We need a belt-driven linear axis for customers who build small gantries, sprayers and pushers. Today they buy rails, belts and covers separately, and the guide fills with dust and dried overspray within months. I want one enclosed module that they bolt down and fit their own motor to. It's the 70 in our size range, so the body is 70 mm wide. Give it at least 600 mm of travel inside 1,200 mm overall, with nothing wider than 85 mm or higher than 105 mm. Keep it under 10 kg so one person can hang it.

It carries 20 kg lying down or 8 kg upright, both at 10 m/s², and runs at 2 m/s. Working thrust is 350 N, and the input has to take 10 N m peak. The motor brings its own brake. People will home it into the end at 1 m/s with the full payload, and that mustn't break anything. The air is dusty, but nobody hoses it down. Fitters want to retension the belt and oil the guide without opening the axis, whichever way up it hangs.

Some things are fixed by what customers already own. The gearbox comes on from the side: 52 mm centring spigot, four M5 on a 44 mm square, 14 mm shaft with a 5 mm key. Tool plates use six M5, 50 mm apart along and 54 mm across. Machine frames use size 5 slot nuts in two rows 40 mm apart under the body, and the nuts must go in on a finished axis. Limit switches are the 4 mm drop-in type. We expect about 300 a year, with the stroke changing from order to order. It's a mid-priced product, so spend where it buys life and keep tooling modest.

The designer's answer:

### What the belt has to pull

The carriage will weigh about 1.6 kg. Lying down, 21.6 kg at 10 m/s² needs 216 N. Upright, 9.6 kg × (9.8 + 10) is 190 N. The 350 N working thrust therefore governs.

I take an AT5 belt, 25 mm wide with steel cords, on 26-tooth pulleys. One turn moves 130 mm and the pitch radius is 20.7 mm. So 350 N needs 7.2 N m, 10 N m gives 483 N, and 2 m/s is 920 rpm. Each run is set to 500 N, so the slack run stays taut at peak torque. The tight run then reaches about 970 N. When the tight path goes round the idler, it is the longer one and takes less than half of the 483 N. That pulley then carries less than 2 × (500 + 241), and I design it for 1,500 N.

### Rail between the two belt runs

The guide is one 15 mm ball rail with two blocks, 62 mm between centres. Two such rails side by side need 68 mm for their blocks, and a 70 mm body with 2.5 mm walls has 65 mm inside.

The belt could run beside the rail. Block and belt would then take 59 of the 65 mm, and the pull would sit 29.5 mm off the rail's centre, which twists the carriage with 10 N m at working thrust. I stack them instead: the lower run returns through a closed chamber under the rail, and the upper run ends at the carriage, on the centre line.

With the payload's centre 50 mm above the plate, accelerating gives 200 N × 83 mm = 16.6 N m. Over 62 mm that is 268 N, plus 98 N of weight, so about 370 N on the worse block. Each is rated at 11.4 kN.

### A body that can be cut to any stroke

A box folded from 3 mm steel weighs about 5.6 kg before it has a floor for the rail, and would put the axis near 11 kg. An extruded 6063-T6 profile weighs about 3.1 kg. It also brings the slots, the belt chamber and the screw ports from one die, and every stroke is sawn from the same bar. Only the rail seat, ends, holes and nut gates are machined. The gates, 20 mm long at each end of the bottom slots, let slide-in nuts enter with the end blocks on.

### Closing a slot that the carriage runs through

Bellows would fit the length, but overspray would dry in their folds. A flat steel strip has no folds. It is 38 mm wide over a 30 mm opening and lies on two magnetic tapes. Inside the carriage it climbs 5.6 mm over two acetal ramps, and a sprung shoe at each end lays it down again with about 14 N.

The strip is hard 301 stainless, 0.3 mm thick. On the ramps' 70 mm radius it bends to 0.15 / 70 × 190,000 = about 410 MPa, well inside its yield of about 965 MPa. Its fatigue life needs a running test.

### The drive end

A pulley straight on the gearbox shaft would hang more than 1,400 N of belt pull on the customer's bearings at peak torque. The axis has its own: a C45 hub on two 6005 bearings in one 47 mm bore, held between circlips. The 14 mm keyed bore leaves 2.9 mm of steel outside the keyway's corners. With a 20 mm journal it would leave 0.4 mm. The pulley is pressed on the hub, with a flange at each end to keep the belt on. The whole set slides in from the gearbox side, and a sealed cap closes the other.

### Tension from outside

Tensioning at the belt's ends would mean taking off the strip and part of the carriage. Instead the idler's axle slides in a slot, and two M5 screws through the end cover draw it back with 750 N each at worst. Turning one more than the other sets the belt's track. The axle can go 4 mm inward, so the belt is fitted slack.

### Carriage

The body is milled from 6061-T6 and sits on the guide blocks. A 27 mm neck passes the opening, and a 4 mm deck under the strip joins two 6 mm wings that carry the plate. Each belt end lies in a plate with sixteen grooves that hooks behind the body's floor, so the hook takes the pull and the screws only clamp. Twelve grooves would hold about 1,020 N, only 5% more than the belt's 970 N. The body runs on 20 mm past each end piece, so that the buffers stop these long clamps short of the pulleys. The clamps stand 18.5 mm out of the body and enter the end blocks' windows at the end of travel, which saves length.

### Running into the end

At 1 m/s, 21.6 kg carries 11 J. Two polyurethane buffers on each end block are meant to take it within 8 mm, which their maker's force curve must still show. Then solid cheeks on the carriage body meet the block.

Stopping 20 kg in 8 mm takes 1,250 N on average. With the payload's centre 50 mm above the plate, that is 81 N m on the wings, or 273 N at each plate screw, 17 mm past the deck. On a section 12.5 × 6 mm this gives about 62 MPa, and perhaps twice that at the peak. The sum leaves out the 4 mm deck beside the neck, where the holes over the guide screws cut into it. That section must be worked out before release, and made stronger if it would yield.

### Making 300 a year

The profile has the only die; a few other parts need drilling jigs. Blocks, covers and most carriage parts are milled from bar and plate, so inside corners have cutter radii. The two end blocks share their outline and most holes. Round parts are turned, and both pulleys are cut from bought pulley bar. The strip, its clamps and the plates that press on the belt's ends are laser cut. The carriage's acetal parts are milled too, as a few hundred a year would hardly repay moulds.

### Assembly, oil and wiring

Tapes and rail go into the profile, then the carriage body on its guide blocks. The end blocks follow on spring pins and screws. The idler slides in, the belt is threaded and clamped from above, and the covers and tension screws go on. Ramps, strip, plate and end pieces close the top.

Each guide block has its own oil nipple and a drilled way into its port. At mid travel both nipples stand behind plugged holes in the rear switch groove. The axis has no wiring of its own: switches lie in the front groove, facing a magnet in the carriage body, and tool cables need an outside chain.

### Check against the brief

- **Travel:** met, 646 mm from buffer to buffer, against at least 600 mm.
- **Size:** met, 1,082 × 74 × 91 mm over the screw heads, with a 70 mm body. The limits are 1,200 × 85 × 105 mm.
- **Mass:** met by estimate, 8.4 kg of the 10 kg allowed. To be weighed.
- **Payload and 350 N thrust:** met by calculation lying down, and upright only once the belt clamps pass their pull test, with the payload's centre up to 50 mm above the plate. The thrust takes 7.2 of the 10 N m, and the worse guide block carries about 370 N of its 11.4 kN. Friction is to be measured.
- **2 m/s:** 920 rpm at the hub. To be tested.
- **10 N m peak:** to be tested. The sixteen clamped teeth should hold about 1,360 N against 970 N, which is 40% more. More teeth would gain little, as the cords beside the screw holes bear 1,400 N. Upright, a belt end that pulls out drops the payload past the motor's brake. Before release a pull test must therefore show the safety factor that the belt's maker asks for hung loads.
- **End hit at 1 m/s:** to be tested. After a hit with a payload taller than assumed, the wings must be checked for set. How high do your customers' payloads sit? Above 50 mm, wings and deck may have to be thicker. At 2 m/s the energy is 43 J, which the buffers aren't meant for, so limit switches must prevent it.
- **Dust and overspray:** to be tested. The strip is meant to keep out dust, not water. Where the carriage lifts it, the 2 mm gap under each side of the plate has no seal. If dirt gets in there, the plate needs sealing lips. The ramps may wear about 0.6 mm before the strip touches the deck, so they are a service part.
- **Gearbox:** not met for spigots longer than 1.5 mm, the depth of the recess. The screws, shaft and key fit. How long are the spigots and shafts your customers have? Longer spigots need a spacer plate under the gearbox flange, which the model still lacks. The spigot sets its thickness, and the shaft must still reach well into the hub.
- **Tool plate and slot nuts:** met, with six M5 at 50 × 54 mm, and two size 5 slots 40 mm apart with gates for the nuts. The tool threads are 9 mm deep.
- **Switches:** they fit the grooves. Whether they sense the magnet through the wall is to be tested.
- **Tension and oil from outside:** met for access, with two rubber plugs pulled for the oil. Whether oil reaches the ball tracks in every mounting position is to be tested.
- **Cost:** not costed, so a mid-range price stays open until the parts are quoted at 300 a year. Tooling is one die and a few drilling jigs.

design.py (build123d, millimetres) builds the pieces and their assembly, and ends with product, the parts list, where each made piece names the folder of its shop programs. Its other words: bodies: what moves as one, the first standing still; joins: how the copies of a body hold; joints: a tree, each at 0 in the pose drawn; flexible: thin and springy; stops: copies that meet at the end of a range; couples: gears, screws, belts and cables; springs: their two ends; order: each copy with the way it comes from, and how far; show: about six seconds of the product at work; bends: pressed aside as the other moves; in_place: wound, tied or threaded where it sits; carries: the load of its use; yearly: how many are made in a year; spec: the ratings, loads, sizes and flows of such a product; tools: tool points with their payload; tolerances: datums, sizes and fits that matter, by piece. Part 1 of 2:

FILE: design.py
"""Enclosed timing-belt linear axis, size 70: a ball rail and an AT5 belt in an aluminium profile, under a steel cover strip."""
import math
from functools import cache

from build123d import *


# ---- Body
WIDTH, HEIGHT, CORNER = 70, 75, 3  # section of profile, blocks and covers; radius of its corners
PROFILE_L, BLOCK_L, COVER_T = 910, 75, 5
LENGTH = PROFILE_L + 2 * (BLOCK_L + COVER_T)
MID_X, AXIS_Z = LENGTH / 2, HEIGHT / 2
DRIVE_X = COVER_T + BLOCK_L / 2
CENTRES = LENGTH - 2 * DRIVE_X  # from pulley to pulley
LEAD_IN, MILL_R = 0.5, 3.2
TAP_DRILL = {3: 2.5, 4: 3.3, 5: 4.2, 6: 5}
CLEAR = {3: 3.4, 4: 4.5, 5: 5.5, 6: 6.6}

# ---- Profile
SIDE_SLOTS = 45  # between the two slots of a side: a T-slot below, a sensor groove above
BASE_SLOTS = 40
SLOT_MOUTH, SLOT_LIP, SLOT_W, SLOT_DEEP, SLOT_BEVEL = 5.3, 1.8, 11.5, 6.5, 2  # slot size 5, for roll-in and hammer nuts
NUT_GATE = (20, 9.5)  # the base slots' lips are cut away at each end, so that slide-in nuts go in with the blocks on
SENSOR_MOUTH, SENSOR_D, SENSOR_AT = 3.2, 4.3, 2.6  # C-slot for 4 mm drop-in switches, and how deep its axis lies
WALL, WEB, INNER_Y, VOID_R, SLOT_R = 2.5, 2, 26, 1.5, 0.5  # outer wall, inner webs, inside of the T-slots' housings, corners
SENSOR_WALL = SENSOR_AT + SENSOR_D / 2 + WEB
OPENING, TOP_LIP = 30, 3.5  # the gap under the strip, and the lips beside it
RETURN_W, RETURN_TOP, FLOOR_TOP = 31, 21, 24  # belt return chamber, and the floor over it
PAD_W, PAD_TOP = 21, 29  # the rail's pad as extruded
SEAT_Z, SEAT_PLAY = 27.5, 0.2  # the rail's milled seat
UPPER_PORT = (29.5, 69.5)  # y, z of the M6 screws through cover and block
LOWER_PORT = (29.5, 5.5)  # of the M5 screws under the cover
PORTS = ((UPPER_PORT, 6), (LOWER_PORT, 5))
PORT_THREAD, PORT_BOSS = 13, 10
PIN_PORT, PIN_CORE, PIN_BOSS = (30, 24.5), 3.5, 28.5  # y, z of the spring pins, their hole as extruded, top of its boss
PIN_D, PIN_L, PIN_HOLE = 4, 16, 9
TAPE_W, TAPE_T, TAPE_PLAY = 5, 1.5, 0.1  # the magnetic tapes
OIL_HOLE = 5  # two in the rear sensor groove, with rubber plugs: the nipples stand behind them at mid travel

# ---- The drive's bearings 6005-2RS and their circlips, DIN 472
BEARING_BORE, BEARING_OD, BEARING_W, INNER_RING = 25, 47, 12, 32
BEARING_Y = 15.5  # from the middle to a bearing's inner face
END_PLAY = 0.15  # at each side
CLIP_T, CLIP_GROOVE, CLIP_SLOT = 1.75, 49.5, 1.85  # with 4 of bore left outside the groove
CLIP_Y = BEARING_Y + BEARING_W + END_PLAY

# ---- Pulley blocks and covers
BORE = 47.02  # 47 H7
RECESS_D, RECESS_DEEP = 52, 1.5  # centres the gearbox flange
FLANGE_SQUARE, FLANGE_THREAD = 44, 10  # four M5 for the gearbox flange
WINDOW_W, WINDOW_H, WINDOW_R = 31, 56, 6.5  # the belt's room, which the tip of a belt clamp enters at the end of the travel
TOP_SCREWS = (50, 20)  # pitch along and across
HEAD_SINK_D, HEAD_SINK = 9, 5.5  # for the lower block screws
BUFFER_AT, BUFFER_D, BUFFER_H, BUFFER_THREAD = (22.5, 47), 15, 25, 11.5  # y, z; a pair stops the payload from 1 m/s, 11 J
SPIGOT_H, SPIGOT_PLAY = 2, 0.2  # locates the cover in the window
CAP_HEAD, CAP_PLUG, CAP_PLUG_L = 50, 46.9, 3.9  # a blade goes in beside the head and lifts it
ORING_CORD, GLAND_D, GLAND_W, GLAND_AT = 1.5, 44.6, 2, 1.9  # O-ring 44 x 1.5, squeezed by 19 %, so far under the head

# ---- Belt AT5 and its pulleys
PITCH, TEETH, BELT_W = 5, 26, 25
BELT_BACK, TOOTH_H, TOOTH_TIP, FLANK = 1.5, 1.2, 2.5, 25
PITCH_R = TEETH * PITCH / (2 * math.pi)
PULLEY_OD, PULLEY_ROOT, PULLEY_W = 40.2, 38, 26
GROOVE_FLOOR, TIP_R, ROOT_R = 2.7, 0.7, 0.4  # the AT5 groove of ISO 17396, 1.1 deep: the belt's teeth bear on its floor
BELT_R = PULLEY_ROOT / 2 + TOOTH_H
BELT_Z = AXIS_Z + BELT_R  # the upper run, between its teeth
HUB_L, JOURNAL, JOURNAL_BAND = 56, 25.01, [-0.008, 0.005]  # 25 k6
PULLEY_BORE, HUB_SEAT, KNURL_L = 28, 28.04, 8  # 28 H7 on s6; the seat's end that goes in last has a straight knurl
HUB_BORE, KEY_W, KEY_TO = 14, 5, 9.3  # 14 H7 with a keyway to DIN 6885
FLANGE_D, FLANGE_T, FLANGE_BOSS, FLANGE_BORE = 45, 1.5, 30, 25.1

# ---- Idler, on two bearings 6002-2RS C3. Two screws through its cover draw the axle back, to 500 N in each run of the belt
IDLER_BORE, IDLER_OD, IDLER_W, IDLER_RING = 15, 32, 9, 20.4
IDLER_SEAT, IDLER_BAND, IDLER_WEB = 31.975, [-0.008, 0.008], 28.5  # the tight part of 32 N7, as aluminium grows when warm, and the shoulder between the two seats
AXLE_D, AXLE_L, AXLE_FLATS, AXLE_PLAY = 14.99, 52, 13, 0.1  # 15 g6; its flats run in the block's slot
TENSION_SPAN, TENSION_L = 40, 50  # two M5, in the plane of the belt's pull
TAKE_UP = 4  # the axle goes so far inward, and the slack belt is laid into its clamps
AXLE_SLOT_W, AXLE_SLOT_R = 63, 6.2
AXLE_SLOT_DEEP = (BLOCK_L + IDLER_BORE) / 2 + TAKE_UP
DISC_D, DISC_BORE, DISC_BOSS, DISC_GAP = 44, 15.1, 20, 0.5  # a guide disc at each side keeps the belt on the teeth
DISC_H = (WINDOW_W - PULLEY_W) / 2 - AXLE_PLAY

# ---- Ball rail, size 15, with two blocks
RAIL_L, RAIL_W, RAIL_H, RAIL_WAIST, RAIL_PITCH, RAIL_SCREWS = 880, 15, 15, 11, 60, 15
RAIL_SINK_D, RAIL_SINK, RAIL_CAP = 7.5, 5.3, 1.1
GUIDE_H, GUIDE_GAP, GUIDE_W, GUIDE_L, GUIDE_STEEL = 28, 4.3, 34, 61.4, 39.4
GUIDE_HOLES, GUIDE_THREAD, GUIDE_SPAN = 26, 5, 62
OIL_PORT_X, OIL_PORT, OIL_GLAND_D, OIL_GLAND = 24.5, 2, 6, 1.2  # the top port of a block's inner end cap
OIL_RING = (2.5, 1.5)  # its O-ring, squeezed by 20 %
OIL_SPAN = GUIDE_SPAN - 2 * OIL_PORT_X
SADDLE_Z = SEAT_Z + GUIDE_H

# ---- Carriage plate and end pieces
CARRIAGE_X = 460
TABLE_L, TABLE_W, TABLE_H, TABLE_GAP = 138, 74, 14, 2
TABLE_Z = HEIGHT + TABLE_GAP
LOAD_HOLES = (50, 54)  # six M5: pitch along and across
FLAG_HOLES, FLAG_Z, FLAG_THREAD = 10, 8, 5  # two M3 in the side, for a switch flag
TUNNEL_W, TUNNEL_H = 40, 5  # the strip's way
LINER = (120, 25, 0.5)  # slide tape on its roof, which the strip bows up against
TABLE_POCKET_R, TABLE_PLAY = 5.5, 0.1  # a pocket as deep as the tunnel takes the carriage body's wings
TONGUE_L, TONGUE_W, TONGUE_H, TONGUE_R, TONGUE_PLAY = 21, 69, 11.5, 3.5, 0.15  # the plate runs on under each end piece
TABLE_SCREWS = (149, 49)  # four M4 from above, through the tongues
NOSE_L, NOSE_R, NOSE_EDGE = 35, 4, 2
NOSE_SCREWS, NOSE_SINK_D, NOSE_SINK, NOSE_THREAD = 58, 7.5, 4.5, 8

# ---- Carriage body, with heights from its seat on the guide blocks
SADDLE_L, SADDLE_W, SADDLE_H, SKIRT, GUIDE_PLAY = TABLE_L + 2 * (NOSE_L + 20), 45, 15, 16, 0.3  # longer than the plate, so that the belt clamps stop short of the pulleys
RAIL_WAY = 4.5  # depth of the channel in which it passes over the rail
NECK_W, RAMP_SEAT = 27, 18.5
WING_L, WING_W, WING_T, WING_R = 158, 65, 6, 6.5
WING_TOP = TABLE_Z + TUNNEL_H - SADDLE_Z
DECK_L, DECK_T, DECK_R = 115, 4, 5.2  # joins the two wings under the strip; with the neck it runs on well past the guide screws
GUIDE_SINK_D, GUIDE_GRIP = 8, 7.6
TROUGH_X, TROUGH_W = 59, BELT_W + 0.4  # where the belt clamps lie, open from above
LUG_BACK, LUG_T, LUG_R = 17, 8, 8.2  # the buffers meet four lugs, so far behind the ends
LUG_W, LUG_H = 2 * BUFFER_AT[0] + BUFFER_D, BUFFER_D
CHEEK_Z, LEDGE_W, LEDGE_R = 2, 14, 5.2  # the cheeks above the buffers are the hard stop, 8 further on; the trough's floor runs on between the buffers
SIDE_Z = AXIS_Z + SIDE_SLOTS / 2 - SADDLE_Z  # magnet and nipples face the sensor grooves
MAGNET_D, MAGNET_T, MAGNET_HOLE = 6, 3, 6.1
NIPPLE_L, NIPPLE_THREAD, OIL_WAY = 6, 7.5, 3

# ---- Belt clamps, with heights from the belt's toothed face
CLAMP_X, CLAMP_TEETH = 62.5, 16  # the teeth hold 1360 N, and the belt pulls 970 N at peak torque
CLAMP_L = CLAMP_TEETH * PITCH
CLAMP_SCREWS = (2.5 * PITCH, 11.5 * PITCH)  # two M4, through holes punched in the belt's end; the cords beside them bear 1400 N
TOOTHED_T, HOOK_L, HOOK_H, TOOTH_PLAY = 6, 3, 3, 0.1  # the hook hands the belt's pull to the trough's floor
PRESSURE_T = 4
TROUGH_Z = BELT_Z - TOOTHED_T - SADDLE_Z

# ---- Cover strip and what guides it
STRIP_W, STRIP_L = 38, LENGTH - 2 * COVER_T - 1
STRIP_T = 0.3
LIFT, CROWN_L, CLIMB_R, CLIMB_ANGLE = 5.6, 112, 70, 15  # it rises so far, for so long, in two arcs with a straight between them
ARC_RUN, ARC_RISE = CLIMB_R * math.sin(math.radians(CLIMB_ANGLE)), CLIMB_R * (1 - math.cos(math.radians(CLIMB_ANGLE)))
CLIMB = 2 * ARC_RUN + (LIFT - 2 * ARC_RISE) / math.tan(math.radians(CLIMB_ANGLE))
STRIP_SLOT = 3  # adjustment at the idler end
KEEPER_L, KEEPER_T, KEEPER_R = BLOCK_L - 1, 1, 1
RAMP_L, RAMP_SCREWS, RAMP_GRIP, RAMP_SINK_D, RAMP_THREAD = 38, (4.5, 12.5), 4, 6, 7
TAIL_L, TAIL_W, TAIL_PLAY = 16.5, 11, 0.15  # a ramp's tail lies in a pocket of the deck, between the guide screws
RAMP_X = DECK_L / 2 - TAIL_L
RAMP_H, RAMP_FLAT = HEIGHT + LIFT - SADDLE_Z - RAMP_SEAT, CROWN_L / 2 - RAMP_X
RAMP_TOE = RAMP_H - ARC_RISE - (RAMP_L - RAMP_FLAT - ARC_RUN) * math.tan(math.radians(CLIMB_ANGLE))
SHOE_X, SHOE_L, SHOE_H, SHOE_R, SHOE_PLAY, SHOE_POCKET = 28.5, 9, 12, 3, 0.15, 12
SPRING_OD, SPRING_WIRE, SPRING_COILS, SPRING_FREE, SPRING_BORE, SPRING_SEAT = 6, 0.8, 7, 14.5, 6.5, 3  # 14 N as fitted
SPRING_L = TABLE_GAP + SHOE_POCKET - STRIP_T - SPRING_SEAT

TRAVEL = PROFILE_L - SADDLE_L - 2 * (BUFFER_H - LUG_BACK)  # from buffer to buffer

ON = (Align.CENTER, Align.CENTER, Align.MIN)
UNDER = (Align.CENTER, Align.CENTER, Align.MAX)
FROM_X = (Align.MIN, Align.CENTER, Align.MIN)
SIDES = (-1, 1)


def grid(pitch_x, pitch_y, count_x=2, count_y=2):
    """The points of a centred pattern."""
    return [((i - (count_x - 1) / 2) * pitch_x, (j - (count_y - 1) / 2) * pitch_y) for i in range(count_x) for j in range(count_y)]


def facing(point, way):
    """The place of a hole's mouth or of a screw's head, with z pointing out of the work."""
    return Plane(origin=point, z_dir=way).location


def stepped(*steps):
    """A hole along -z, in steps of (diameter, depth)."""
    with BuildPart() as hole:
        for diameter, depth in steps:
            Cylinder(diameter / 2, depth, align=UNDER)
    return hole.part


def drilled_for(thread):
    """How deep a blind hole is drilled for a thread of this depth."""
    return thread + 2


def tapped(size, thread):
    return stepped((size, thread), (TAP_DRILL[size], drilled_for(thread)))


def body_outline():
    """The outline that profile, blocks and covers share, about its middle."""
    with BuildSketch() as outline:
        RectangleRounded(WIDTH, HEIGHT, CORNER)
    return outline.sketch


def t_slot():
    """A slot that opens at y = 0 and reaches toward +y, with the air before its mouth."""
    half = [(SLOT_W / 2, -LEAD_IN), (SLOT_W / 2, 0), (SLOT_MOUTH / 2, 0), (SLOT_MOUTH / 2, SLOT_LIP), (SLOT_W / 2, SLOT_LIP),
            (SLOT_W / 2, SLOT_DEEP - SLOT_BEVEL), (SLOT_W / 2 - SLOT_BEVEL, SLOT_DEEP)]
    with BuildSketch() as slot:
        Polygon(*half, *[(-x, y) for x, y in half[::-1]], align=None)
        fillet([v for v in slot.vertices() if v.Y > 0 or abs(v.X) < SLOT_MOUTH], SLOT_R)
    return slot.sketch


def sensor_slot():
    """A groove that opens at y = 0 and reaches toward +y."""
    with BuildSketch() as slot:
        with Locations((0, SENSOR_AT)):
            Circle(SENSOR_D / 2)
        Rectangle(SENSOR_MOUTH, 2 * SENSOR_AT)
    return slot.sketch


def profile_section():
    """The section as it leaves the die: across, and up from the underside."""
    upper_slot, lower_slot = AXIS_Z + SIDE_SLOTS / 2, AXIS_Z - SIDE_SLOTS / 2
    upper_housing, sensor_y, lower_deck = upper_slot - SENSOR_D / 2 - WEB, WIDTH / 2 - SENSOR_WALL, SLOT_DEEP + WEB
    wall_y, under_lip, base_housing = WIDTH / 2 - WALL, HEIGHT - TOP_LIP, (BASE_SLOTS - SLOT_W) / 2 - WEB
    chamber = [(PAD_W / 2, PAD_TOP), (PAD_W / 2, FLOOR_TOP), (INNER_Y, FLOOR_TOP), (INNER_Y, PIN_BOSS), (wall_y, PIN_BOSS),
               (wall_y, upper_housing), (sensor_y, upper_housing), (sensor_y, upper_slot + SENSOR_D / 2 + VOID_R),
               (UPPER_PORT[0] - PORT_BOSS / 2, UPPER_PORT[1] - WEB), (UPPER_PORT[0] - PORT_BOSS / 2, under_lip)]
    belt_way = [(base_housing, WALL), (base_housing, lower_deck), (RETURN_W / 2, lower_deck), (RETURN_W / 2, RETURN_TOP)]
    with BuildSketch() as voids:
        for half, radius in ((chamber, VOID_R), (belt_way, VOID_R / 2)):
            with BuildSketch() as void:
                Polygon(*half, *[(-y, z) for y, z in half[::-1]], align=None)
                fillet(void.vertices(), radius)
        side_w = INNER_Y - RETURN_W / 2 - WEB
        with Locations(*[(s * (INNER_Y - side_w / 2), lower_deck) for s in SIDES]):
            RectangleRounded(side_w, RETURN_TOP - lower_deck, VOID_R, align=(Align.CENTER, Align.MIN))
    with BuildSketch() as section:
        with Locations((0, AXIS_Z)):
            add(body_outline())
        add(voids.sketch, mode=Mode.SUBTRACT)
        with Locations((0, HEIGHT)):  # the opening, and the rebates of the magnetic tapes
            Rectangle(OPENING, 2 * TOP_LIP + 2, mode=Mode.SUBTRACT)
            Rectangle(OPENING + 2 * (TAPE_W + TAPE_PLAY), 2 * TAPE_T, mode=Mode.SUBTRACT)
        with Locations(*[Location((s * BASE_SLOTS / 2, 0)) for s in SIDES], *[Location((s * WIDTH / 2, lower_slot), s * 90) for s in SIDES]):
            add(t_slot(), mode=Mode.SUBTRACT)
        with Locations(*[Location((s * WIDTH / 2, upper_slot), s * 90) for s in SIDES]):
            add(sensor_slot(), mode=Mode.SUBTRACT)
        for (y, z), size in PORTS:
            with Locations((-y, z), (y, z)):
                Circle(TAP_DRILL[size] / 2, mode=Mode.SUBTRACT)
        with Locations(*[(s * PIN_PORT[0], PIN_PORT[1]) for s in SIDES]):
            Circle(PIN_CORE / 2, mode=Mode.SUBTRACT)
    return section.sketch


def make_body_profile():
    """Origin: the middle of the underside."""
    section = profile_section()
    with BuildPart() as profile:
        with BuildSketch(Plane.YZ):
            add(section)
        extrude(amount=PROFILE_L / 2, both=True)
        with Locations((0, SEAT_PLAY / 2, SEAT_Z)):  # the rail lies against the front flank
            Box(PROFILE_L, RAIL_W + SEAT_PLAY, PAD_TOP - SEAT_Z, align=ON, mode=Mode.SUBTRACT)
        with Locations(*[(x, y, SEAT_Z) for x, y in grid(RAIL_PITCH, 0, RAIL_SCREWS, 1)]):
            add(stepped((4, SEAT_Z - RETURN_TOP)), mode=Mode.SUBTRACT)
        for end in SIDES:
            for (y, z), size in PORTS:
                with Locations(*[facing((end * PROFILE_L / 2, s * y, z), (end, 0, 0)) for s in SIDES]):
                    add(stepped((size, PORT_THREAD)), mode=Mode.SUBTRACT)
            with Locations(*[facing((end * PROFILE_L / 2, s * PIN_PORT[0], PIN_PORT[1]), (end, 0, 0)) for s in SIDES]):
                add(stepped((PIN_D, PIN_HOLE)), mode=Mode.SUBTRACT)
        with Locations(*[facing((s * OIL_SPAN / 2, WIDTH / 2, SADDLE_Z + SIDE_Z), (0, 1, 0)) for s in SIDES]):
            add(stepped((OIL_HOLE, SENSOR_WALL)), mode=Mode.SUBTRACT)
        with BuildSketch():
            with Locations(*grid(PROFILE_L, BASE_SLOTS)):
                RectangleRounded(2 * NUT_GATE[0], NUT_GATE[1], MILL_R)
        extrude(amount=SLOT_DEEP / 2, mode=Mode.SUBTRACT)
    return profile.part


def pulley_block():
    """What both blocks have. Origin: on the pulley's axis; the profile lies toward +x."""
    outline = body_outline()
    with BuildPart() as block:
        with BuildSketch(Plane.YZ):
            add(outline)
            RectangleRounded(WINDOW_W, WINDOW_H, WINDOW_R, mode=Mode.SUBTRACT)
        extrude(amount=BLOCK_L / 2, both=True)
        with Locations(*[(x, y, HEIGHT / 2) for x, y in grid(*TOP_SCREWS)]):  # strip clamp
            add(stepped((6, HEIGHT / 2)), mode=Mode.SUBTRACT)
        for (y, z), hole in ((UPPER_PORT, stepped((CLEAR[6], BLOCK_L))), (LOWER_PORT, stepped((HEAD_SINK_D, HEAD_SINK), (CLEAR[5], BLOCK_L)))):
            with Locations(*[facing((-BLOCK_L / 2, s * y, z - AXIS_Z), (-1, 0, 0)) for s in SIDES]):
                add(hole, mode=Mode.SUBTRACT)
        for (y, z), hole in ((PIN_PORT, stepped((PIN_D, PIN_HOLE))), (BUFFER_AT, tapped(4, BUFFER_THREAD))):
            with Locations(*[facing((BLOCK_L / 2, s * y, z - AXIS_Z), (1, 0, 0)) for s in SIDES]):
                add(hole, mode=Mode.SUBTRACT)
    return block.part


def make_drive_block():
    """The pulley goes in from -y."""
    mouth = WIDTH / 2 - RECESS_DEEP
    half_bore = [(BORE / 2, CLIP_Y), (CLIP_GROOVE / 2, CLIP_Y), (CLIP_GROOVE / 2, CLIP_Y + CLIP_SLOT), (BORE / 2, CLIP_Y + CLIP_SLOT),
                 (BORE / 2, mouth - LEAD_IN), (BORE / 2 + LEAD_IN, mouth), (RECESS_D / 2, mouth), (RECESS_D / 2, WIDTH / 2), (0, WIDTH / 2)]
    with BuildPart() as block:
        add(pulley_block())
        with BuildSketch():  # bearing bore, circlip grooves and recesses
            Polygon(*[(r, -y) for r, y in half_bore[::-1]], *half_bore, align=None)
        revolve(axis=Axis.Y, mode=Mode.SUBTRACT)
        with Locations(*[facing((x, -WIDTH / 2, z), (0, -1, 0)) for x, z in grid(FLANGE_SQUARE, FLANGE_SQUARE)]):
            add(tapped(5, FLANGE_THREAD), mode=Mode.SUBTRACT)
    return block.part


def make_idler_block():
    """The idler slides in from the cover's side, with its axle in a slot across the window."""
    with BuildPart() as block:
        add(pulley_block())
        with BuildSketch(Plane.YZ.offset(-BLOCK_L / 2)):
            RectangleRounded(AXLE_SLOT_W, AXLE_FLATS + 2 * AXLE_PLAY, AXLE_SLOT_R)
        extrude(amount=AXLE_SLOT_DEEP, mode=Mode.SUBTRACT)
        chamfer(block.faces().sort_by(Axis.X)[0].inner_wires().sort_by(SortBy.LENGTH)[-1].edges(), LEAD_IN)
    return block.part


def make_end_cover():
    """Origin: the middle of the face that lies on the block, which is toward +x."""
    outline = body_outline()
    with BuildPart() as cover:
        with BuildSketch(Plane.YZ):
            add(outline)
        extrude(amount=-COVER_T)
        chamfer(cover.edges().group_by(Axis.X)[0], LEAD_IN)
        with BuildSketch(Plane.YZ):
            RectangleRounded(WINDOW_W - SPIGOT_PLAY, WINDOW_H - SPIGOT_PLAY, WINDOW_R)
        extrude(amount=SPIGOT_H)
        chamfer(cover.edges().group_by(Axis.X)[-1], LEAD_IN)
        with Locations(*[facing((0, s * UPPER_PORT[0], UPPER_PORT[1] - AXIS_Z), (1, 0, 0)) for s in SIDES]):
            add(stepped((CLEAR[6], COVER_T)), mode=Mode.SUBTRACT)
    return cover.part


def make_idler_cover():
    """The heads of the tension screws bear on it."""
    with BuildPart() as cover:
        add(make_end_cover())
        with Locations(*[facing((0, s * TENSION_SPAN / 2, 0), (1, 0, 0)) for s in SIDES]):
            add(stepped((CLEAR[5], COVER_T)), mode=Mode.SUBTRACT)
    return cover.part


def pulley_section():
    """AT5 pulley bar, as it is sold."""
    depth = (PULLEY_OD - PULLEY_ROOT) / 2
    floor, mouth = GROOVE_FLOOR / 2, GROOVE_FLOOR / 2 + depth * math.tan(math.radians(FLANK))
    with BuildSketch() as section:
        Circle(PULLEY_OD / 2)
        with PolarLocations(PULLEY_ROOT / 2, TEETH):
            Polygon((0, -floor), (depth, -mouth), (depth, mouth), (0, floor), align=None, mode=Mode.SUBTRACT)
        fillet(section.vertices().sort_by_distance((0, 0, 0))[-2 * TEETH:], TIP_R)
        fillet(section.vertices().sort_by_distance((0, 0, 0))[:2 * TEETH], ROOT_R)
    return section.sketch


def make_pulley():
    """Pressed on the drive hub."""
    section = pulley_section()
    with BuildPart() as pulley:
        extrude(section, amount=PULLEY_W / 2, both=True)
        Hole(PULLEY_BORE / 2)
        chamfer(pulley.faces().filter_by(GeomType.CYLINDER).sort_by(SortBy.AREA)[-1].edges().filter_by(GeomType.CIRCLE), LEAD_IN)
    return pulley.part


def make_drive_hub():
    """The pulley's seat, two journals and a keyed bore, about z."""
    with BuildPart() as hub:
        Cylinder(JOURNAL / 2, HUB_L)
        Hole(HUB_BORE / 2)
        chamfer(hub.edges().filter_by(GeomType.CIRCLE), LEAD_IN)
        with BuildSketch():
            Circle(HUB_SEAT / 2)
            Circle(JOURNAL / 2, mode=Mode.SUBTRACT)
        extrude(amount=PULLEY_W / 2, both=True)
        chamfer(hub.edges().filter_by(GeomType.CIRCLE).group_by(SortBy.RADIUS)[-1], LEAD_IN)
        Box(KEY_TO, KEY_W, HUB_L, align=(Align.MIN, Align.CENTER, Align.CENTER), mode=Mode.SUBTRACT)
    return hub.part


def make_idler_pulley():
    """A bearing is pressed into each end, against the web."""
    section, end = pulley_section(), PULLEY_W / 2
    half_bore = [(IDLER_WEB / 2, end - IDLER_W), (IDLER_SEAT / 2, end - IDLER_W), (IDLER_SEAT / 2, end - LEAD_IN), (IDLER_SEAT / 2 + LEAD_IN, end), (0, end)]
    with BuildPart() as pulley:
        extrude(section, amount=end, both=True)
        with BuildSketch(Plane.XZ):
            Polygon(*[(r, -z) for r, z in half_bore[::-1]], *half_bore, align=None)
        revolve(axis=Axis.Z, mode=Mode.SUBTRACT)
    return pulley.part


def make_idler_axle():
    """About z; the tension screws go through it along x."""
    with BuildPart() as axle:
        Cylinder(AXLE_D / 2, AXLE_L)
        chamfer(axle.edges().filter_by(GeomType.CIRCLE), LEAD_IN)
        flat_l, flat_deep = (AXLE_L - WINDOW_W) / 2 + AXLE_PLAY, (IDLER_BORE - AXLE_FLATS) / 2
        with Locations(*[(0, y, z) for y, z in grid(IDLER_BORE, AXLE_L)]):
            Box(IDLER_BORE, 2 * flat_deep, 2 * flat_l, mode=Mode.SUBTRACT)
        with Locations(*[facing((IDLER_BORE / 2, 0, s * TENSION_SPAN / 2), (1, 0, 0)) for s in SIDES]):
            add(stepped((5, IDLER_BORE)), mode=Mode.SUBTRACT)
    return axle.part


def make_idler_disc():
    """It lies against the window's wall; its boss, at z = 0, meets the bearing's inner ring only."""
    with BuildPart() as disc:
        with BuildSketch(Plane.XZ):
            Polygon((DISC_BORE / 2, 0), (DISC_BOSS / 2, 0), (DISC_BOSS / 2, DISC_GAP), (DISC_D / 2 - LEAD_IN, DISC_GAP), (DISC_D / 2, DISC_GAP + LEAD_IN),
                    (DISC_D / 2, DISC_H), (DISC_BORE / 2, DISC_H), align=None)
        revolve(axis=Axis.Z)
    return disc.part


def make_pulley_flange():
    """z = 0 lies on the pulley's teeth; the boss meets the bearing's inner ring only."""
    high = BEARING_Y - PULLEY_W / 2
    with BuildPart() as flange:
        with BuildSketch(Plane.XZ):
            Polygon((FLANGE_BORE / 2 + LEAD_IN, 0), (FLANGE_D / 2 - LEAD_IN, 0), (FLANGE_D / 2, LEAD_IN), (FLANGE_D / 2, FLANGE_T), (FLANGE_BOSS / 2, FLANGE_T),
                    (FLANGE_BOSS / 2, high), (FLANGE_BORE / 2, high), (FLANGE_BORE / 2, LEAD_IN), align=None)
        revolve(axis=Axis.Z)
    return flange.part


def make_bore_cap():
    """Its O-ring holds it in the bore. z = 0 is the outer face."""
    with BuildPart() as cap:
        Cylinder(CAP_HEAD / 2, RECESS_DEEP, align=ON)
        chamfer(cap.edges().group_by(Axis.Z)[-1], LEAD_IN)
        Cylinder(CAP_PLUG / 2, RECESS_DEEP + CAP_PLUG_L, align=ON)
        chamfer(cap.edges().group_by(Axis.Z)[-1], LEAD_IN)
        with BuildSketch(Plane.XY.offset(RECESS_DEEP + GLAND_AT)):
            Circle(CAP_HEAD / 2)
            Circle(GLAND_D / 2, mode=Mode.SUBTRACT)
        extrude(amount=GLAND_W / 2, both=True, mode=Mode.SUBTRACT)
    return cap.part


def guide_screw_points():
    return [(s * GUIDE_SPAN / 2 + x, y) for s in SIDES for x, y in grid(GUIDE_HOLES, GUIDE_HOLES)]


def clamp_screw_points():
    return [(s * (CLAMP_X + x), 0) for s in SIDES for x in CLAMP_SCREWS]


def ramp_screw_points():
    return [(s * (RAMP_X + x), 0) for s in SIDES for x in RAMP_SCREWS]


def make_carriage_body():
    """Origin: the middle of its seat on the guide blocks. The neck passes the profile's opening, and the wings carry the plate."""
    under_wing, both_ends = WING_TOP - WING_T, [(s * SADDLE_L / 2, 0) for s in SIDES]
    with BuildPart() as saddle:
        with BuildSketch(Plane.XY.offset(under_wing)):
            RectangleRounded(WING_L, WING_W, WING_R)
        extrude(amount=WING_T)
        chamfer(saddle.edges().group_by(Axis.Z)[-1], LEAD_IN)
        with Locations((0, 0, under_wing + DECK_T)):  # the strip runs between the wings
            Box(WING_L, TUNNEL_W, WING_T, align=ON, mode=Mode.SUBTRACT)
        with BuildSketch(Plane.XY.offset(under_wing)):
            with Locations(*both_ends):
                RectangleRounded(SADDLE_L - DECK_L, TUNNEL_W, DECK_R)
        extrude(amount=WING_T, mode=Mode.SUBTRACT)
        with Locations((0, 0, -SKIRT)):
            Box(SADDLE_L, SADDLE_W, SKIRT + SADDLE_H, align=ON)
        Box(DECK_L, NECK_W, under_wing, align=ON)
        with BuildSketch(Plane.XY.offset(RAMP_SEAT)):  # the pockets for the ramps' tails
            with Locations(*grid(DECK_L, 0, 2, 1)):
                RectangleRounded(2 * (TAIL_L + MILL_R), TAIL_W + 2 * TAIL_PLAY, MILL_R)
        extrude(amount=WING_TOP - RAMP_SEAT, mode=Mode.SUBTRACT)
        chamfer(saddle.edges(Select.LAST).group_by(Axis.Z)[-1].filter_by(lambda e: abs(e.center().X) < DECK_L / 2 - LEAD_IN), LEAD_IN)
        with BuildSketch():  # the guide blocks lie against this pocket's front flank, and the toothed plates hook behind its ends
            with Locations((0, GUIDE_PLAY / 2)):
                RectangleRounded(2 * (CLAMP_X + HOOK_L), GUIDE_W + GUIDE_PLAY, MILL_R)
        extrude(amount=-SKIRT, mode=Mode.SUBTRACT)
        with BuildSketch(Plane.XY.offset(TROUGH_Z)):
            with Locations(*both_ends):
                RectangleRounded(SADDLE_L - 2 * TROUGH_X, TROUGH_W, MILL_R)
        extrude(amount=SADDLE_H - TROUGH_Z, mode=Mode.SUBTRACT)
        chamfer(saddle.edges(Select.LAST).group_by(Axis.Z)[-1].filter_by(lambda e: abs(e.center().X) < SADDLE_L / 2 - LEAD_IN), LEAD_IN)
        with BuildSketch(Plane.XY.offset(-SKIRT)):  # the lugs
            with Locations(*grid(SADDLE_L - 2 * LUG_BACK - LUG_T - LUG_R, (LUG_W + SADDLE_W) / 2)):
                Rectangle(LUG_T + LUG_R, (LUG_W - SADDLE_W) / 2)
            with Locations(*grid(SADDLE_L - 2 * (LUG_BACK + LUG_T + LUG_R), SADDLE_W + 2 * LUG_R)):
                Circle(LUG_R, mode=Mode.SUBTRACT)
        extrude(amount=LUG_H)
        with BuildSketch(Plane.XY.offset(-SKIRT)):  # the buffers' room
            with Locations(*grid(SADDLE_L, LEDGE_W + LUG_W)):
                RectangleRounded(2 * LUG_BACK, LUG_W, LEDGE_R)
        extrude(amount=SKIRT + CHEEK_Z, mode=Mode.SUBTRACT)
        with Locations((0, 0, -SKIRT)):
            Box(SADDLE_L, TROUGH_W, RAIL_WAY, align=ON, mode=Mode.SUBTRACT)
        with Locations(*[(x, y, WING_TOP) for x, y in guide_screw_points()]):
            add(stepped((GUIDE_SINK_D, WING_TOP - GUIDE_GRIP), (CLEAR[4], WING_TOP)), mode=Mode.SUBTRACT)
        with Locations(*[(x, y, TROUGH_Z) for x, y in clamp_screw_points()]):
            add(stepped((4, SKIRT + TROUGH_Z)), mode=Mode.SUBTRACT)
        with Locations(*[(x, y, RAMP_SEAT) for x, y in ramp_screw_points()]):
            add(tapped(3, RAMP_THREAD), mode=Mode.SUBTRACT)
        with Locations(*[(x, y, WING_TOP) for x, y in grid(*TABLE_SCREWS)]):
            add(stepped((4, WING_T)), mode=Mode.SUBTRACT)
        with Locations(facing((0, -SADDLE_W / 2, SIDE_Z), (0, -1, 0))):
            add(stepped((MAGNET_HOLE, MAGNET_T)), mode=Mode.SUBTRACT)
        for s in SIDES:  # each guide block has a nipple of its own, and an oil way from there down to its port
            with Locations(facing((s * OIL_SPAN / 2, SADDLE_W / 2, SIDE_Z), (0, 1, 0))):
                add(tapped(5, NIPPLE_THREAD), mode=Mode.SUBTRACT)
                add(stepped((OIL_WAY, SADDLE_W / 2 + OIL_PORT)), mode=Mode.SUBTRACT)
            with Locations((s * OIL_SPAN / 2, 0, 0)):
                Cylinder(OIL_PORT / 2, SIDE_Z, align=ON, mode=Mode.SUBTRACT)
    return saddle.part


def make_carriage_plate():
    """Origin: the middle of the underside."""
    whole = TABLE_L + 2 * TONGUE_L
    with BuildPart() as plate:
        Box(TABLE_L, TABLE_W, TABLE_H, align=ON)
        with BuildSketch():
            RectangleRounded(whole, TONGUE_W, TONGUE_R)
        extrude(amount=TONGUE_H)
        with BuildSketch():
            RectangleRounded(WING_L + 2 * TABLE_PLAY, WING_W + 2 * TABLE_PLAY, TABLE_POCKET_R)
            Rectangle(whole, TUNNEL_W)
        extrude(amount=TUNNEL_H, mode=Mode.SUBTRACT)
        with Locations(*[(x, y, TABLE_H) for x, y in grid(*LOAD_HOLES, 3)]):
            add(stepped((5, TABLE_H)), mode=Mode.SUBTRACT)
        with Locations(*[(x, y, TONGUE_H) for x, y in grid(*TABLE_SCREWS)]):
            add(stepped((CLEAR[4], TONGUE_H)), mode=Mode.SUBTRACT)
            Cone(0, SUNK_HEAD / 2, SUNK_HEAD / 2, align=UNDER, mode=Mode.SUBTRACT)
        with Locations(*[facing((x, y, TABLE_H / 2), (x, 0, 0)) for x, y in grid(whole, NOSE_SCREWS)]):
            add(tapped(4, NOSE_THREAD), mode=Mode.SUBTRACT)
        with Locations(*[facing((s * FLAG_HOLES / 2, -TABLE_W / 2, FLAG_Z), (0, -1, 0)) for s in SIDES]):
            add(tapped(3, FLAG_THREAD), mode=Mode.SUBTRACT)
    return plate.part


def make_end_piece():
    """It caps a tongue of the carriage plate. Origin: the lower edge of the face that meets the plate; it reaches toward +x."""
    with BuildPart() as nose:
        Box(NOSE_L, TABLE_W, TABLE_H, align=FROM_X)
        fillet(nose.edges().filter_by(Axis.Z).group_by(Axis.X)[-1], NOSE_R)
        fillet(nose.edges().group_by(Axis.Z)[-1].sort_by(Axis.X)[1:], NOSE_EDGE)
        with BuildSketch():
            RectangleRounded(2 * TONGUE_L, TONGUE_W + 2 * TONGUE_PLAY, MILL_R)
        extrude(amount=TONGUE_H, mode=Mode.SUBTRACT)
        with BuildSketch():
            with Locations((SHOE_X, 0)):
                SlotOverall(STRIP_W + 2 * SHOE_PLAY, SHOE_L + 2 * SHOE_PLAY, rotation=90)
        extrude(amount=SHOE_POCKET, mode=Mode.SUBTRACT)
        with Locations(*[facing((NOSE_L, s * NOSE_SCREWS / 2, TABLE_H / 2), (1, 0, 0)) for s in SIDES]):
            add(stepped((NOSE_SINK_D, NOSE_SINK), (CLEAR[4], NOSE_L - TONGUE_L)), mode=Mode.SUBTRACT)
    return nose.part


def make_strip_ramp():
    """The strip slides over its crown, and its shoulders lie against the deck's end. Origin: the foot of the tail's end."""
    crown, slope = (RAMP_FLAT, RAMP_H), (RAMP_FLAT + ARC_RUN, RAMP_H - ARC_RISE)
    with BuildPart() as ramp:
        with BuildSketch(Plane.XZ):
            with BuildLine():
                Polyline(crown, (0, RAMP_H), (0, 0), (RAMP_L, 0), (RAMP_L, RAMP_TOE), slope)
                RadiusArc(crown, slope, CLIMB_R)
            make_face()
        extrude(amount=NECK_W / 2, both=True)
        with Locations(*grid(0, NECK_W + TAIL_W, 1, 2)):  # the tail's flanks
            Box(TAIL_L, NECK_W, RAMP_H, align=(Align.MIN, Align.CENTER, Align.MIN), mode=Mode.SUBTRACT)
        with Locations(*[(x, 0, RAMP_H) for x in RAMP_SCREWS]):
            add(stepped((RAMP_SINK_D, RAMP_H - RAMP_GRIP), (CLEAR[3], RAMP_H)), mode=Mode.SUBTRACT)
    return ramp.part


def make_strip_shoe():
    """Presses the strip back onto its magnets. Origin: the middle of the sole."""
    with BuildPart() as shoe:
        with BuildSketch():
            SlotOverall(STRIP_W, SHOE_L, rotation=90)
        extrude(amount=SHOE_H)
        fillet(shoe.edges().group_by(Axis.Z)[0], SHOE_R)
        chamfer(shoe.edges().group_by(Axis.Z)[-1], LEAD_IN)
        with Locations((0, 0, SHOE_H)):
            add(stepped((SPRING_BORE, SHOE_H - SPRING_SEAT)), mode=Mode.SUBTRACT)
    return shoe.part


def make_shoe_spring():
    with BuildPart() as spring:
        Cylinder(SPRING_OD / 2, SPRING_L, align=ON)
        Hole(SPRING_OD / 2 - SPRING_WIRE)
    return spring.part


def tooth_half_width(depth):
    """Half a belt tooth, so far under the belt's toothed face."""
    return TOOTH_TIP / 2 + (TOOTH_H - depth) * math.tan(math.radians(FLANK))


def make_toothed_plate():
    """It lies in the carriage body's trough. Origin: at its inner end, on the belt's toothed face; the belt leaves toward +x."""
    mouth, floor, deep = tooth_half_width(0) + TOOTH_PLAY / 2, tooth_half_width(TOOTH_H) + TOOTH_PLAY / 2, TOOTH_H + TOOTH_PLAY
    with BuildPart() as plate:
        with BuildSketch(Plane.XZ):
            Polygon((0, 0), (0, -TOOTHED_T - HOOK_H), (HOOK_L, -TOOTHED_T - HOOK_H), (HOOK_L, -TOOTHED_T), (CLAMP_L, -TOOTHED_T), (CLAMP_L, 0), align=None)
            with Locations(*[((k + 0.5) * PITCH, 0) for k in range(CLAMP_TEETH)]):
                Polygon((-mouth, 0), (-floor, -deep), (floor, -deep), (mouth, 0), align=None, mode=Mode.SUBTRACT)
        extrude(amount=BELT_W / 2, both=True)
        with Locations(*[(x, 0, 0) for x in CLAMP_SCREWS]):
            Hole(CLEAR[4] / 2)
    return plate.part


def make_pressure_plate():
    """Its screws squeeze the belt into the toothed plate. Origin: the middle of the underside."""
    with BuildPart() as plate:
        with BuildSketch():
            RectangleRounded(CLAMP_L, BELT_W, KEEPER_R)
            with Locations(*[(x - CLAMP_L / 2, 0) for x in CLAMP_SCREWS]):
                Circle(CLEAR[4] / 2, mode=Mode.SUBTRACT)
        extrude(amount=PRESSURE_T)
    return plate.part


def make_cover_strip():
    """A flat spring strip, drawn as the carriage lifts it. Origin: the middle of its underside."""
    middle, lean = CARRIAGE_X - MID_X, math.radians(CLIMB_ANGLE)
    with BuildPart() as strip:
        with BuildSketch(Plane.XZ):
            with BuildLine():
                for s in SIDES:
                    crown, foot, end = middle + s * CROWN_L / 2, middle + s * (CROWN_L / 2 + CLIMB), s * STRIP_L / 2
                    for h in (0, STRIP_T):  # its underside, and its top
                        upper = (crown + s * (ARC_RUN + h * math.sin(lean)), LIFT - ARC_RISE + h * math.cos(lean))
                        lower = (foot - s * (ARC_RUN - h * math.sin(lean)), ARC_RISE + h * math.cos(lean))
                        Line((middle, LIFT + h), (crown, LIFT + h))
                        TangentArc((crown, LIFT + h), upper, tangent=(s, 0))
                        Line(upper, lower)
                        TangentArc((foot, h), lower, tangent=(-s, 0))
                        Line((foot, h), (end, h))
                    Line((end, 0), (end, STRIP_T))
            make_face()
        extrude(amount=STRIP_W / 2, both=True)
        with BuildSketch():
            with Locations(*[(x - CENTRES / 2, y) for x, y in grid(*TOP_SCREWS)]):
                Circle(CLEAR[6] / 2)
            with Locations(*[(x + CENTRES / 2, y) for x, y in grid(*TOP_SCREWS)]):
                SlotCenterToCenter(STRIP_SLOT, CLEAR[6])
        extrude(amount=STRIP_T, mode=Mode.SUBTRACT)
    return strip.part


def make_strip_clamp():
    with BuildPart() as keeper:
        with BuildSketch():
            RectangleRounded(KEEPER_L, STRIP_W, KEEPER_R)
            with Locations(*grid(*TOP_SCREWS)):
                Circle(CLEAR[6] / 2, mode=Mode.SUBTRACT)
        extrude(amount=KEEPER_T)
    return keeper.part


# ---- Bought parts
CAP_HEADS = {3: (5.5, 2.5), 4: (7, 3), 5: (8.5, 4), 6: (10, 5)}  # ISO 4762: head and key
SUNK_HEAD = 9  # ISO 10642 M4


def hexagon_socket(key, depth):
    with BuildPart() as socket:
        with BuildSketch():
            RegularPolygon(key / 2, 6, major_radius=False)
        extrude(amount=-depth)
    return socket.part


@cache
def make_cap_screw(size, length):
    head, key = CAP_HEADS[size]
    with BuildPart() as screw:
        Cylinder(head / 2, size, align=ON)
        Cylinder(size / 2, length, align=UNDER)
        ends = screw.edges().group_by(Axis.Z)
        chamfer(ends[0] + ends[-1], size / 10)
        with Locations((0, 0, size)):
            add(hexagon_socket(key, 0.55 * size), mode=Mode.SUBTRACT)
    return screw.part


def make_plate_screw():
    """ISO 10642 M4x12."""
    with BuildPart() as screw:
        Cylinder(2, 12, align=UNDER)
        chamfer(screw.edges().group_by(Axis.Z)[0], 0.4)
        Cone(0, SUNK_HEAD / 2, SUNK_HEAD / 2, align=UNDER)
        add(hexagon_socket(2.5, 1.8), mode=Mode.SUBTRACT)
    return screw.part


def make_ramp_screw():
    """ISO 7380 M3x10."""
    with BuildPart() as screw:
        with BuildSketch(Plane.XZ):
            with BuildLine():
                Polyline((1.3, 1.65), (0, 1.65), (0, -10), (1.2, -10), (1.5, -9.7), (1.5, 0), (2.85, 0), (2.85, 0.3))
                RadiusArc((1.3, 1.65), (2.85, 0.3), 3)
            make_face()
        revolve(axis=Axis.Z)
        with Locations((0, 0, 1.65)):
            add(hexagon_socket(2, 1.05), mode=Mode.SUBTRACT)
    return screw.part


def make_oil_nipple():
    """Flush funnel type, with a slot for a screwdriver."""
    with BuildPart() as nipple:
        Cylinder(2.5, NIPPLE_L, align=UNDER)
        Cone(0.75, 2, 1.2, align=UNDER, mode=Mode.SUBTRACT)
        Hole(0.75)
        Box(5, 0.8, 0.8, align=UNDER, mode=Mode.SUBTRACT)
    return nipple.part


def make_oil_plug():
    """z = 0 lies on the profile's side; the bead snaps behind the wall."""
    with BuildPart() as plug:
        Cylinder(OIL_HOLE / 2 + 1, 1, align=ON)
        Cylinder(OIL_HOLE / 2, SENSOR_WALL, align=UNDER)
        with Locations((0, 0, -SENSOR_WALL)):
            Cone(OIL_HOLE / 2 - 0.4, OIL_HOLE / 2 + 0.4, 1.5, align=UNDER)
    return plug.part


def make_oil_seal():
    with BuildPart() as ring:
        Torus(sum(OIL_RING) / 2, OIL_RING[1] / 2)
    return ring.part


def make_rail_cap():
    """It closes a counterbore of the rail, flush, so that the wipers pass over it."""
    with BuildPart() as cap:
        Cylinder(RAIL_SINK_D / 2, RAIL_CAP, align=UNDER)
        chamfer(cap.edges().group_by(Axis.Z)[0], 0.3)
    return cap.part


def make_cap_seal():
    with BuildPart() as ring:
        Torus((BORE + GLAND_D) / 4, ORING_CORD / 2)
    return ring.part


def make_slide_tape():
    with BuildPart() as tape:
        Box(*LINER, align=UNDER)
    return tape.part


def make_switch_magnet():
    with BuildPart() as magnet:
        Cylinder(MAGNET_D / 2, MAGNET_T, align=ON)
        chamfer(magnet.edges().filter_by(GeomType.CIRCLE), 0.2)
    return magnet.part


def make_magnetic_tape():
    with BuildPart() as tape:
        Box(PROFILE_L - 1, TAPE_W, TAPE_T, align=UNDER)
    return tape.part


def make_spring_pin():
    """ISO 8752, as pressed in."""
    with BuildPart() as pin:
        Cylinder(PIN_D / 2, PIN_L, align=UNDER)
        chamfer(pin.edges().filter_by(GeomType.CIRCLE), 0.4)
        Hole(PIN_D / 2 - 0.8)
        Box(0.5, PIN_D, PIN_L, align=(Align.CENTER, Align.MAX, Align.MAX), mode=Mode.SUBTRACT)
    return pin.part


def make_buffer_stud():
    with BuildPart() as stud:
        Cylinder(2, 10, align=ON)
        chamfer(stud.edges().group_by(Axis.Z)[-1], 0.4)
        Cylinder(BUFFER_D / 2 - 1, 1.5, align=UNDER)
    return stud.part


def make_buffer():
    with BuildPart() as rubber:
        Cylinder(BUFFER_D / 2, BUFFER_H, align=UNDER)
        fillet(rubber.edges().group_by(Axis.Z)[0], 0.6)
        Cylinder(BUFFER_D / 2 - 1, 1.5, align=UNDER, mode=Mode.SUBTRACT)  # bonded round the stud's plate
    return rubber.part


def make_inner_ring(bore, shoulder, width):
    with BuildPart() as ring:
        Cylinder(shoulder / 2, width, align=ON)
        Hole(bore / 2)
    return ring.part


def make_outer_ring(outside, shoulder, width):
    """With its balls and rubber seals."""
    with BuildPart() as ring:
        Cylinder(outside / 2, width, align=ON)
        Hole(shoulder / 2 + 0.1)
        with Locations((0, 0, 0), (0, 0, width)):
            Cylinder(outside / 2 - width / 4, 0.6, mode=Mode.SUBTRACT)
    return ring.part


def make_circlip():
    """Sprung into its groove; it thins toward its lugs."""
    outer, lug, band, hole, gap = CLIP_GROOVE / 2, 6.4, 4.4, 2.5, 7.3
    reach, across = outer - lug + hole, gap / 2 + hole
    turn = math.asin(across / reach)
    with BuildPart() as ring:
        with BuildSketch() as flat:
            Circle(outer + band)
            with Locations((0, -0.2 * band)):
                Circle(outer - 0.8 * band, mode=Mode.SUBTRACT)
            with Locations(Rot(0, 0, math.degrees(turn)) * Pos(-gap / 4, -outer)):
                Rectangle(2 * hole + gap / 2, 2 * lug)
            mirror(about=Plane.YZ)
            Circle(outer, mode=Mode.INTERSECT)
            Rectangle(gap, 2 * outer, align=(Align.CENTER, Align.MAX), mode=Mode.SUBTRACT)
            fillet(flat.vertices(), 0.2 * band)
            with Locations(*[(s * across, -reach * math.cos(turn)) for s in SIDES]):
                Circle(hole / 2, mode=Mode.SUBTRACT)
        extrude(amount=CLIP_T)
    return ring.part


def rail_bar(length, play):
    """The rail's section, grown by the play, drawn along x."""
    w, n, h = RAIL_W / 2 + play, RAIL_WAIST / 2 + play, RAIL_H
    half = [(w, -play), (w, h * 0.45), (n, h * 0.58), (n, h * 0.68), (w, h * 0.8), (w, h * 0.95 + play), (w - h * 0.05, h + play)]
    with BuildPart() as bar:
        with BuildSketch(Plane.YZ):
            Polygon(*half, *[(-y, z) for y, z in half[::-1]], align=None)
        extrude(amount=length / 2, both=True)
    return bar.part


def make_guide_rail():
    with BuildPart() as rail:
        add(rail_bar(RAIL_L, 0))
        with Locations(*[(x, y, RAIL_H) for x, y in grid(RAIL_PITCH, 0, RAIL_SCREWS, 1)]):
            CounterBoreHole(CLEAR[4] / 2, RAIL_SINK_D / 2, RAIL_SINK)
    return rail.part


def make_guide_block():
    """Origin: on the rail's underside. The oil port of the end cap at -x is opened, and leads to the ball tracks in both flanks."""
    high, duct_y, tracks = GUIDE_H - GUIDE_GAP, RAIL_W / 2 + OIL_PORT, RAIL_H * 0.63
    with BuildPart() as block:
        with Locations((0, 0, GUIDE_GAP)):
            Box(GUIDE_STEEL, GUIDE_W, high, align=ON)
            chamfer(block.edges().filter_by(Axis.X).group_by(Axis.Z)[-1], LEAD_IN)
            Box(GUIDE_L - 3, GUIDE_W - 1, high - 1, align=ON)  # ball return caps
            Box(GUIDE_L, GUIDE_W - 2, high - 2, align=ON)  # wipers
        with Locations((-OIL_PORT_X, 0, GUIDE_GAP)):
            Cylinder(OIL_GLAND_D / 2 + 1, high - 0.1, align=ON)
        add(rail_bar(GUIDE_L, 0.15), mode=Mode.SUBTRACT)
        with Locations(*[(x, y, GUIDE_H) for x, y in grid(GUIDE_HOLES, GUIDE_HOLES)]):
            add(stepped((4, GUIDE_THREAD)), mode=Mode.SUBTRACT)
        with Locations((-OIL_PORT_X, 0, GUIDE_H)):
            add(stepped((OIL_GLAND_D, OIL_GLAND), (OIL_PORT, GUIDE_H - RAIL_H - OIL_PORT - 1)), mode=Mode.SUBTRACT)
        with BuildSketch(Plane.YZ.offset(-OIL_PORT_X)):  # the duct round the rail's head
            with Locations((0, (RAIL_H + OIL_PORT + tracks) / 2)):
                RectangleRounded(2 * duct_y + OIL_PORT, RAIL_H + 2 * OIL_PORT - tracks, 2 * OIL_PORT)
                RectangleRounded(2 * duct_y - OIL_PORT, RAIL_H - tracks, OIL_PORT / 2, mode=Mode.SUBTRACT)
        extrude(amount=OIL_PORT / 2 + 0.1, both=True, mode=Mode.SUBTRACT)
    return block.part


BELT_GAP = (CARRIAGE_X - DRIVE_X - CLAMP_X, CARRIAGE_X - DRIVE_X + CLAMP_X)  # its two ends, from the drive pulley
BELT_L = 2 * CENTRES + TEETH * PITCH - 2 * CLAMP_X


def belt_point(s, depth):
    """The point s along the belt from the top of the drive pulley, and so far under its toothed face."""
    r, wrap = BELT_R - depth, TEETH * PITCH / 2
    s %= 2 * (CENTRES + wrap)
    way, s = (1, s) if s < CENTRES + wrap else (-1, s - CENTRES - wrap)
    turn = max(s - CENTRES, 0) / PITCH_R
    return CENTRES / 2 + way * (min(s, CENTRES) - CENTRES / 2 + r * math.sin(turn)), way * r * math.cos(turn)

def make_belt():
    """Origin: on the drive pulley's axis. Both ends lie in the upper run."""
    left, right = BELT_GAP
    back, root, tip = BELT_R + BELT_BACK, tooth_half_width(0), tooth_half_width(TOOTH_H)
    tooth = ((-root, 0), (-tip, TOOTH_H), (tip, TOOTH_H), (root, 0))
    teeth = [belt_point(right + (k + 0.5) * PITCH + along, depth) for k in range(round(BELT_L / PITCH)) for along, depth in tooth]
    with BuildPart() as belt:
        with BuildSketch(Plane.XZ):
            with BuildLine():
                Polyline((CENTRES, back), (right, back), belt_point(right, 0), *teeth, belt_point(left, 0), (left, back), (0, back))
                ThreePointArc((0, back), (-back, 0), (0, -back))
                Line((0, -back), (CENTRES, -back))
                ThreePointArc((CENTRES, -back), (CENTRES + back, 0), (CENTRES, back))
            make_face()
        extrude(amount=BELT_W / 2, both=True)
        with Locations(*[(CARRIAGE_X - DRIVE_X + x, y, back) for x, y in clamp_screw_points()]):
            add(stepped((CLEAR[4], BELT_BACK + TOOTH_H)), mode=Mode.SUBTRACT)
    return belt.part


if __name__ == "__main__":
    drive, idler = blocks = [Pos(DRIVE_X, 0, AXIS_Z), Pos(DRIVE_X + CENTRES, 0, AXIS_Z) * Rot(0, 0, 180)]
    drive_sides, idler_sides = ([block * Rot(90 * s, 0, 0) for s in (1, -1)] for block in blocks)  # z along the pulley's axis, outward
    carriage = Pos(CARRIAGE_X, 0, 0)
    ends = [carriage * Rot(0, 0, 180), carriage]  # x points away from the carriage's middle
    clamps = [end * Pos(CLAMP_X, 0, BELT_Z) for end in ends]
    noses = [end * Pos(TABLE_L / 2, 0, TABLE_Z) for end in ends]
    ramps = [end * Pos(RAMP_X, 0, SADDLE_Z + RAMP_SEAT) for end in ends]
    rear_bore = drive_sides[1] * Pos(0, 0, WIDTH / 2) * Rot(180, 0, 0)
    shoes = [end * Pos(TABLE_L / 2 + SHOE_X, 0, HEIGHT + STRIP_T) for end in ends]
    rail_holes = [Pos(MID_X + x, y, SEAT_Z + RAIL_H) for x, y in grid(RAIL_PITCH, 0, RAIL_SCREWS, 1)]

    def on_blocks(x, port, way):
        return [block * facing((x, s * port[0], port[1] - AXIS_Z), (way, 0, 0)) for block in blocks for s in SIDES]

    flange, circlip, pin, disc = make_pulley_flange(), make_circlip(), make_spring_pin(), make_idler_disc()
    inner, outer = make_inner_ring(BEARING_BORE, INNER_RING, BEARING_W), make_outer_ring(BEARING_OD, INNER_RING, BEARING_W)
    idler_inner, idler_outer = make_inner_ring(IDLER_BORE, IDLER_RING, IDLER_W), make_outer_ring(IDLER_OD, IDLER_RING, IDLER_W)
    stud, buffer, tape, guide = make_buffer_stud(), make_buffer(), make_magnetic_tape(), make_guide_block()
    nose, ramp, shoe, spring, keeper = make_end_piece(), make_strip_ramp(), make_strip_shoe(), make_shoe_spring(), make_strip_clamp()
    toothed, pressure, plate_screw, ramp_screw = make_toothed_plate(), make_pressure_plate(), make_plate_screw(), make_ramp_screw()
    plug, nipple, oil_seal, rail_cap = make_oil_plug(), make_oil_nipple(), make_oil_seal(), make_rail_cap()

    assembly = Compound(children=[
        Pos(MID_X, 0, 0) * make_body_profile(),  # Body profile-1
        *[Pos(MID_X, s * (OPENING + TAPE_W) / 2, HEIGHT) * tape for s in SIDES],  # Magnetic tape
        *[facing((MID_X + s * OIL_SPAN / 2, WIDTH / 2, SADDLE_Z + SIDE_Z), (0, 1, 0)) * plug for s in SIDES],  # Oil plug
        Pos(MID_X, 0, SEAT_Z) * make_guide_rail(),  # Guide rail-1
        *[place * Pos(0, 0, -RAIL_SINK) * make_cap_screw(4, 16) for place in rail_holes],  # Rail screw
        *[place * rail_cap for place in rail_holes],  # Rail cap
        drive * make_drive_block(),  # Drive block-1
        idler * make_idler_block(),  # Idler block-1
        *[place * pin for place in on_blocks(BLOCK_L / 2 - PIN_L / 2, PIN_PORT, -1)],  # Spring pin
        *[place * make_cap_screw(5, 80) for place in on_blocks(HEAD_SINK - BLOCK_L / 2, LOWER_PORT, -1)],  # Block screw
        *[place * stud for place in on_blocks(BLOCK_L / 2, BUFFER_AT, -1)],  # Buffer stud
        *[place * buffer for place in on_blocks(BLOCK_L / 2, BUFFER_AT, -1)],  # Buffer
        drive * Pos(-BLOCK_L / 2, 0, 0) * make_end_cover(),  # End cover-1
        idler * Pos(-BLOCK_L / 2, 0, 0) * make_idler_cover(),  # Idler cover-1
        *[place * make_cap_screw(6, 90) for place in on_blocks(-DRIVE_X, UPPER_PORT, -1)],  # Cover screw
        drive_sides[0] * make_drive_hub(),  # Drive hub-1
        drive_sides[0] * make_pulley(),  # Pulley-1
        *[side * Pos(0, 0, PULLEY_W / 2) * flange for side in drive_sides],  # Pulley flange
        *[side * Pos(0, 0, BEARING_Y) * inner for side in drive_sides],  # Bearing inner ring
        *[side * Pos(0, 0, BEARING_Y) * outer for side in drive_sides],  # Bearing outer ring
        *[side * Pos(0, 0, CLIP_Y) * Rot(0, 0, -90) * circlip for side in drive_sides],  # Circlip
        rear_bore * make_bore_cap(),  # Bore cap-1
        rear_bore * Pos(0, 0, RECESS_DEEP + GLAND_AT) * make_cap_seal(),  # Cap seal-1
        idler_sides[0] * make_idler_pulley(),  # Idler pulley-1
        idler_sides[0] * make_idler_axle(),  # Idler axle-1
        *[side * Pos(0, 0, PULLEY_W / 2 - IDLER_W) * idler_inner for side in idler_sides],  # Idler bearing inner ring
        *[side * Pos(0, 0, PULLEY_W / 2 - IDLER_W) * idler_outer for side in idler_sides],  # Idler bearing outer ring
        *[side * Pos(0, 0, PULLEY_W / 2) * disc for side in idler_sides],  # Idler disc
        *[idler * facing((-DRIVE_X, s * TENSION_SPAN / 2, 0), (-1, 0, 0)) * make_cap_screw(5, TENSION_L) for s in SIDES],  # Tension screw
        drive * make_belt(),  # Belt-1
        *[end * Pos(GUIDE_SPAN / 2, 0, SEAT_Z) * guide for end in ends],  # Guide block
        *[end * Pos(OIL_SPAN / 2, 0, SADDLE_Z - OIL_GLAND / 2) * oil_seal for end in ends],  # Oil seal
        carriage * Pos(0, 0, SADDLE_Z) * make_carriage_body(),  # Carriage body-1
        *[carriage * Pos(x, y, SADDLE_Z + GUIDE_GRIP) * make_cap_screw(4, 12) for x, y in guide_screw_points()],  # Guide screw
        carriage * facing((0, -SADDLE_W / 2 + MAGNET_T, SADDLE_Z + SIDE_Z), (0, -1, 0)) * make_switch_magnet(),  # Switch magnet-1
        *[carriage * facing((s * OIL_SPAN / 2, SADDLE_W / 2, SADDLE_Z + SIDE_Z), (0, 1, 0)) * nipple for s in SIDES],  # Oil nipple
        *[place * toothed for place in clamps],  # Toothed plate
        *[place * Pos(CLAMP_L / 2, 0, BELT_BACK) * pressure for place in clamps],  # Pressure plate
        *[place * Pos(x, 0, BELT_BACK + PRESSURE_T) * make_cap_screw(4, 18) for place in clamps for x in CLAMP_SCREWS],  # Clamp screw
        *[place * ramp for place in ramps],  # Strip ramp
        *[place * Pos(x, 0, RAMP_GRIP) * ramp_screw for place in ramps for x in RAMP_SCREWS],  # Ramp screw
        carriage * Pos(0, 0, TABLE_Z) * make_carriage_plate(),  # Carriage plate-1
        carriage * Pos(0, 0, TABLE_Z + TUNNEL_H) * make_slide_tape(),  # Slide tape-1
        *[carriage * Pos(x, y, TABLE_Z + TONGUE_H) * plate_screw for x, y in grid(*TABLE_SCREWS)],  # Plate screw
        *[place * nose for place in noses],  # End piece
        *[place * facing((NOSE_L - NOSE_SINK, s * NOSE_SCREWS / 2, TABLE_H / 2), (1, 0, 0)) * make_cap_screw(4, 16) for place in noses for s in SIDES],  # End piece screw
        *[place * shoe for place in shoes],  # Strip shoe
        *[place * Pos(0, 0, SPRING_SEAT) * spring for place in shoes],  # Shoe spring
        Pos(MID_X, 0, HEIGHT) * make_cover_strip(),  # Cover strip-1
        *[block * Pos(0, 0, HEIGHT / 2 + STRIP_T) * keeper for block in blocks],  # Strip clamp
        *[block * Pos(x, y, HEIGHT / 2 + STRIP_T + KEEPER_T) * make_cap_screw(6, 10) for block in blocks for x, y in grid(*TOP_SCREWS)],  # Strip screw
    ])


def copies(name, *numbers):
    return [f"{name}-{n}" for n in numbers]


def every(name, count):
    return copies(name, *range(1, count + 1))


def put(names, way=None, travel=None):
    return {"put": names, "from": way, "travel": travel} if way else {"put": names}


def pair(name, end):
    """The two copies at end 1 or 2."""
    return copies(name, 2 * end - 1, 2 * end)


def drive_steps():
    """Builds the drive block, from its open front and from behind."""
    pulley_set = [put(["Drive hub-1"]), put(["Pulley-1"], FRONT, 45)]
    for n, way in ((1, FRONT), (2, REAR)):
        pulley_set += [put([f"Pulley flange-{n}"], way, 20), put([f"Bearing inner ring-{n}", f"Bearing outer ring-{n}"], way, 20)]
    return [put(["Circlip-2"], REAR, 10), {"group": "pulley set", "steps": pulley_set}, put(["@pulley set"], FRONT, 70), put(["Circlip-1"], FRONT, 10),
            {"group": "cap", "steps": [put(["Bore cap-1"]), put(["Cap seal-1"], FRONT, 10)]}, put(["@cap"], REAR, 10)]
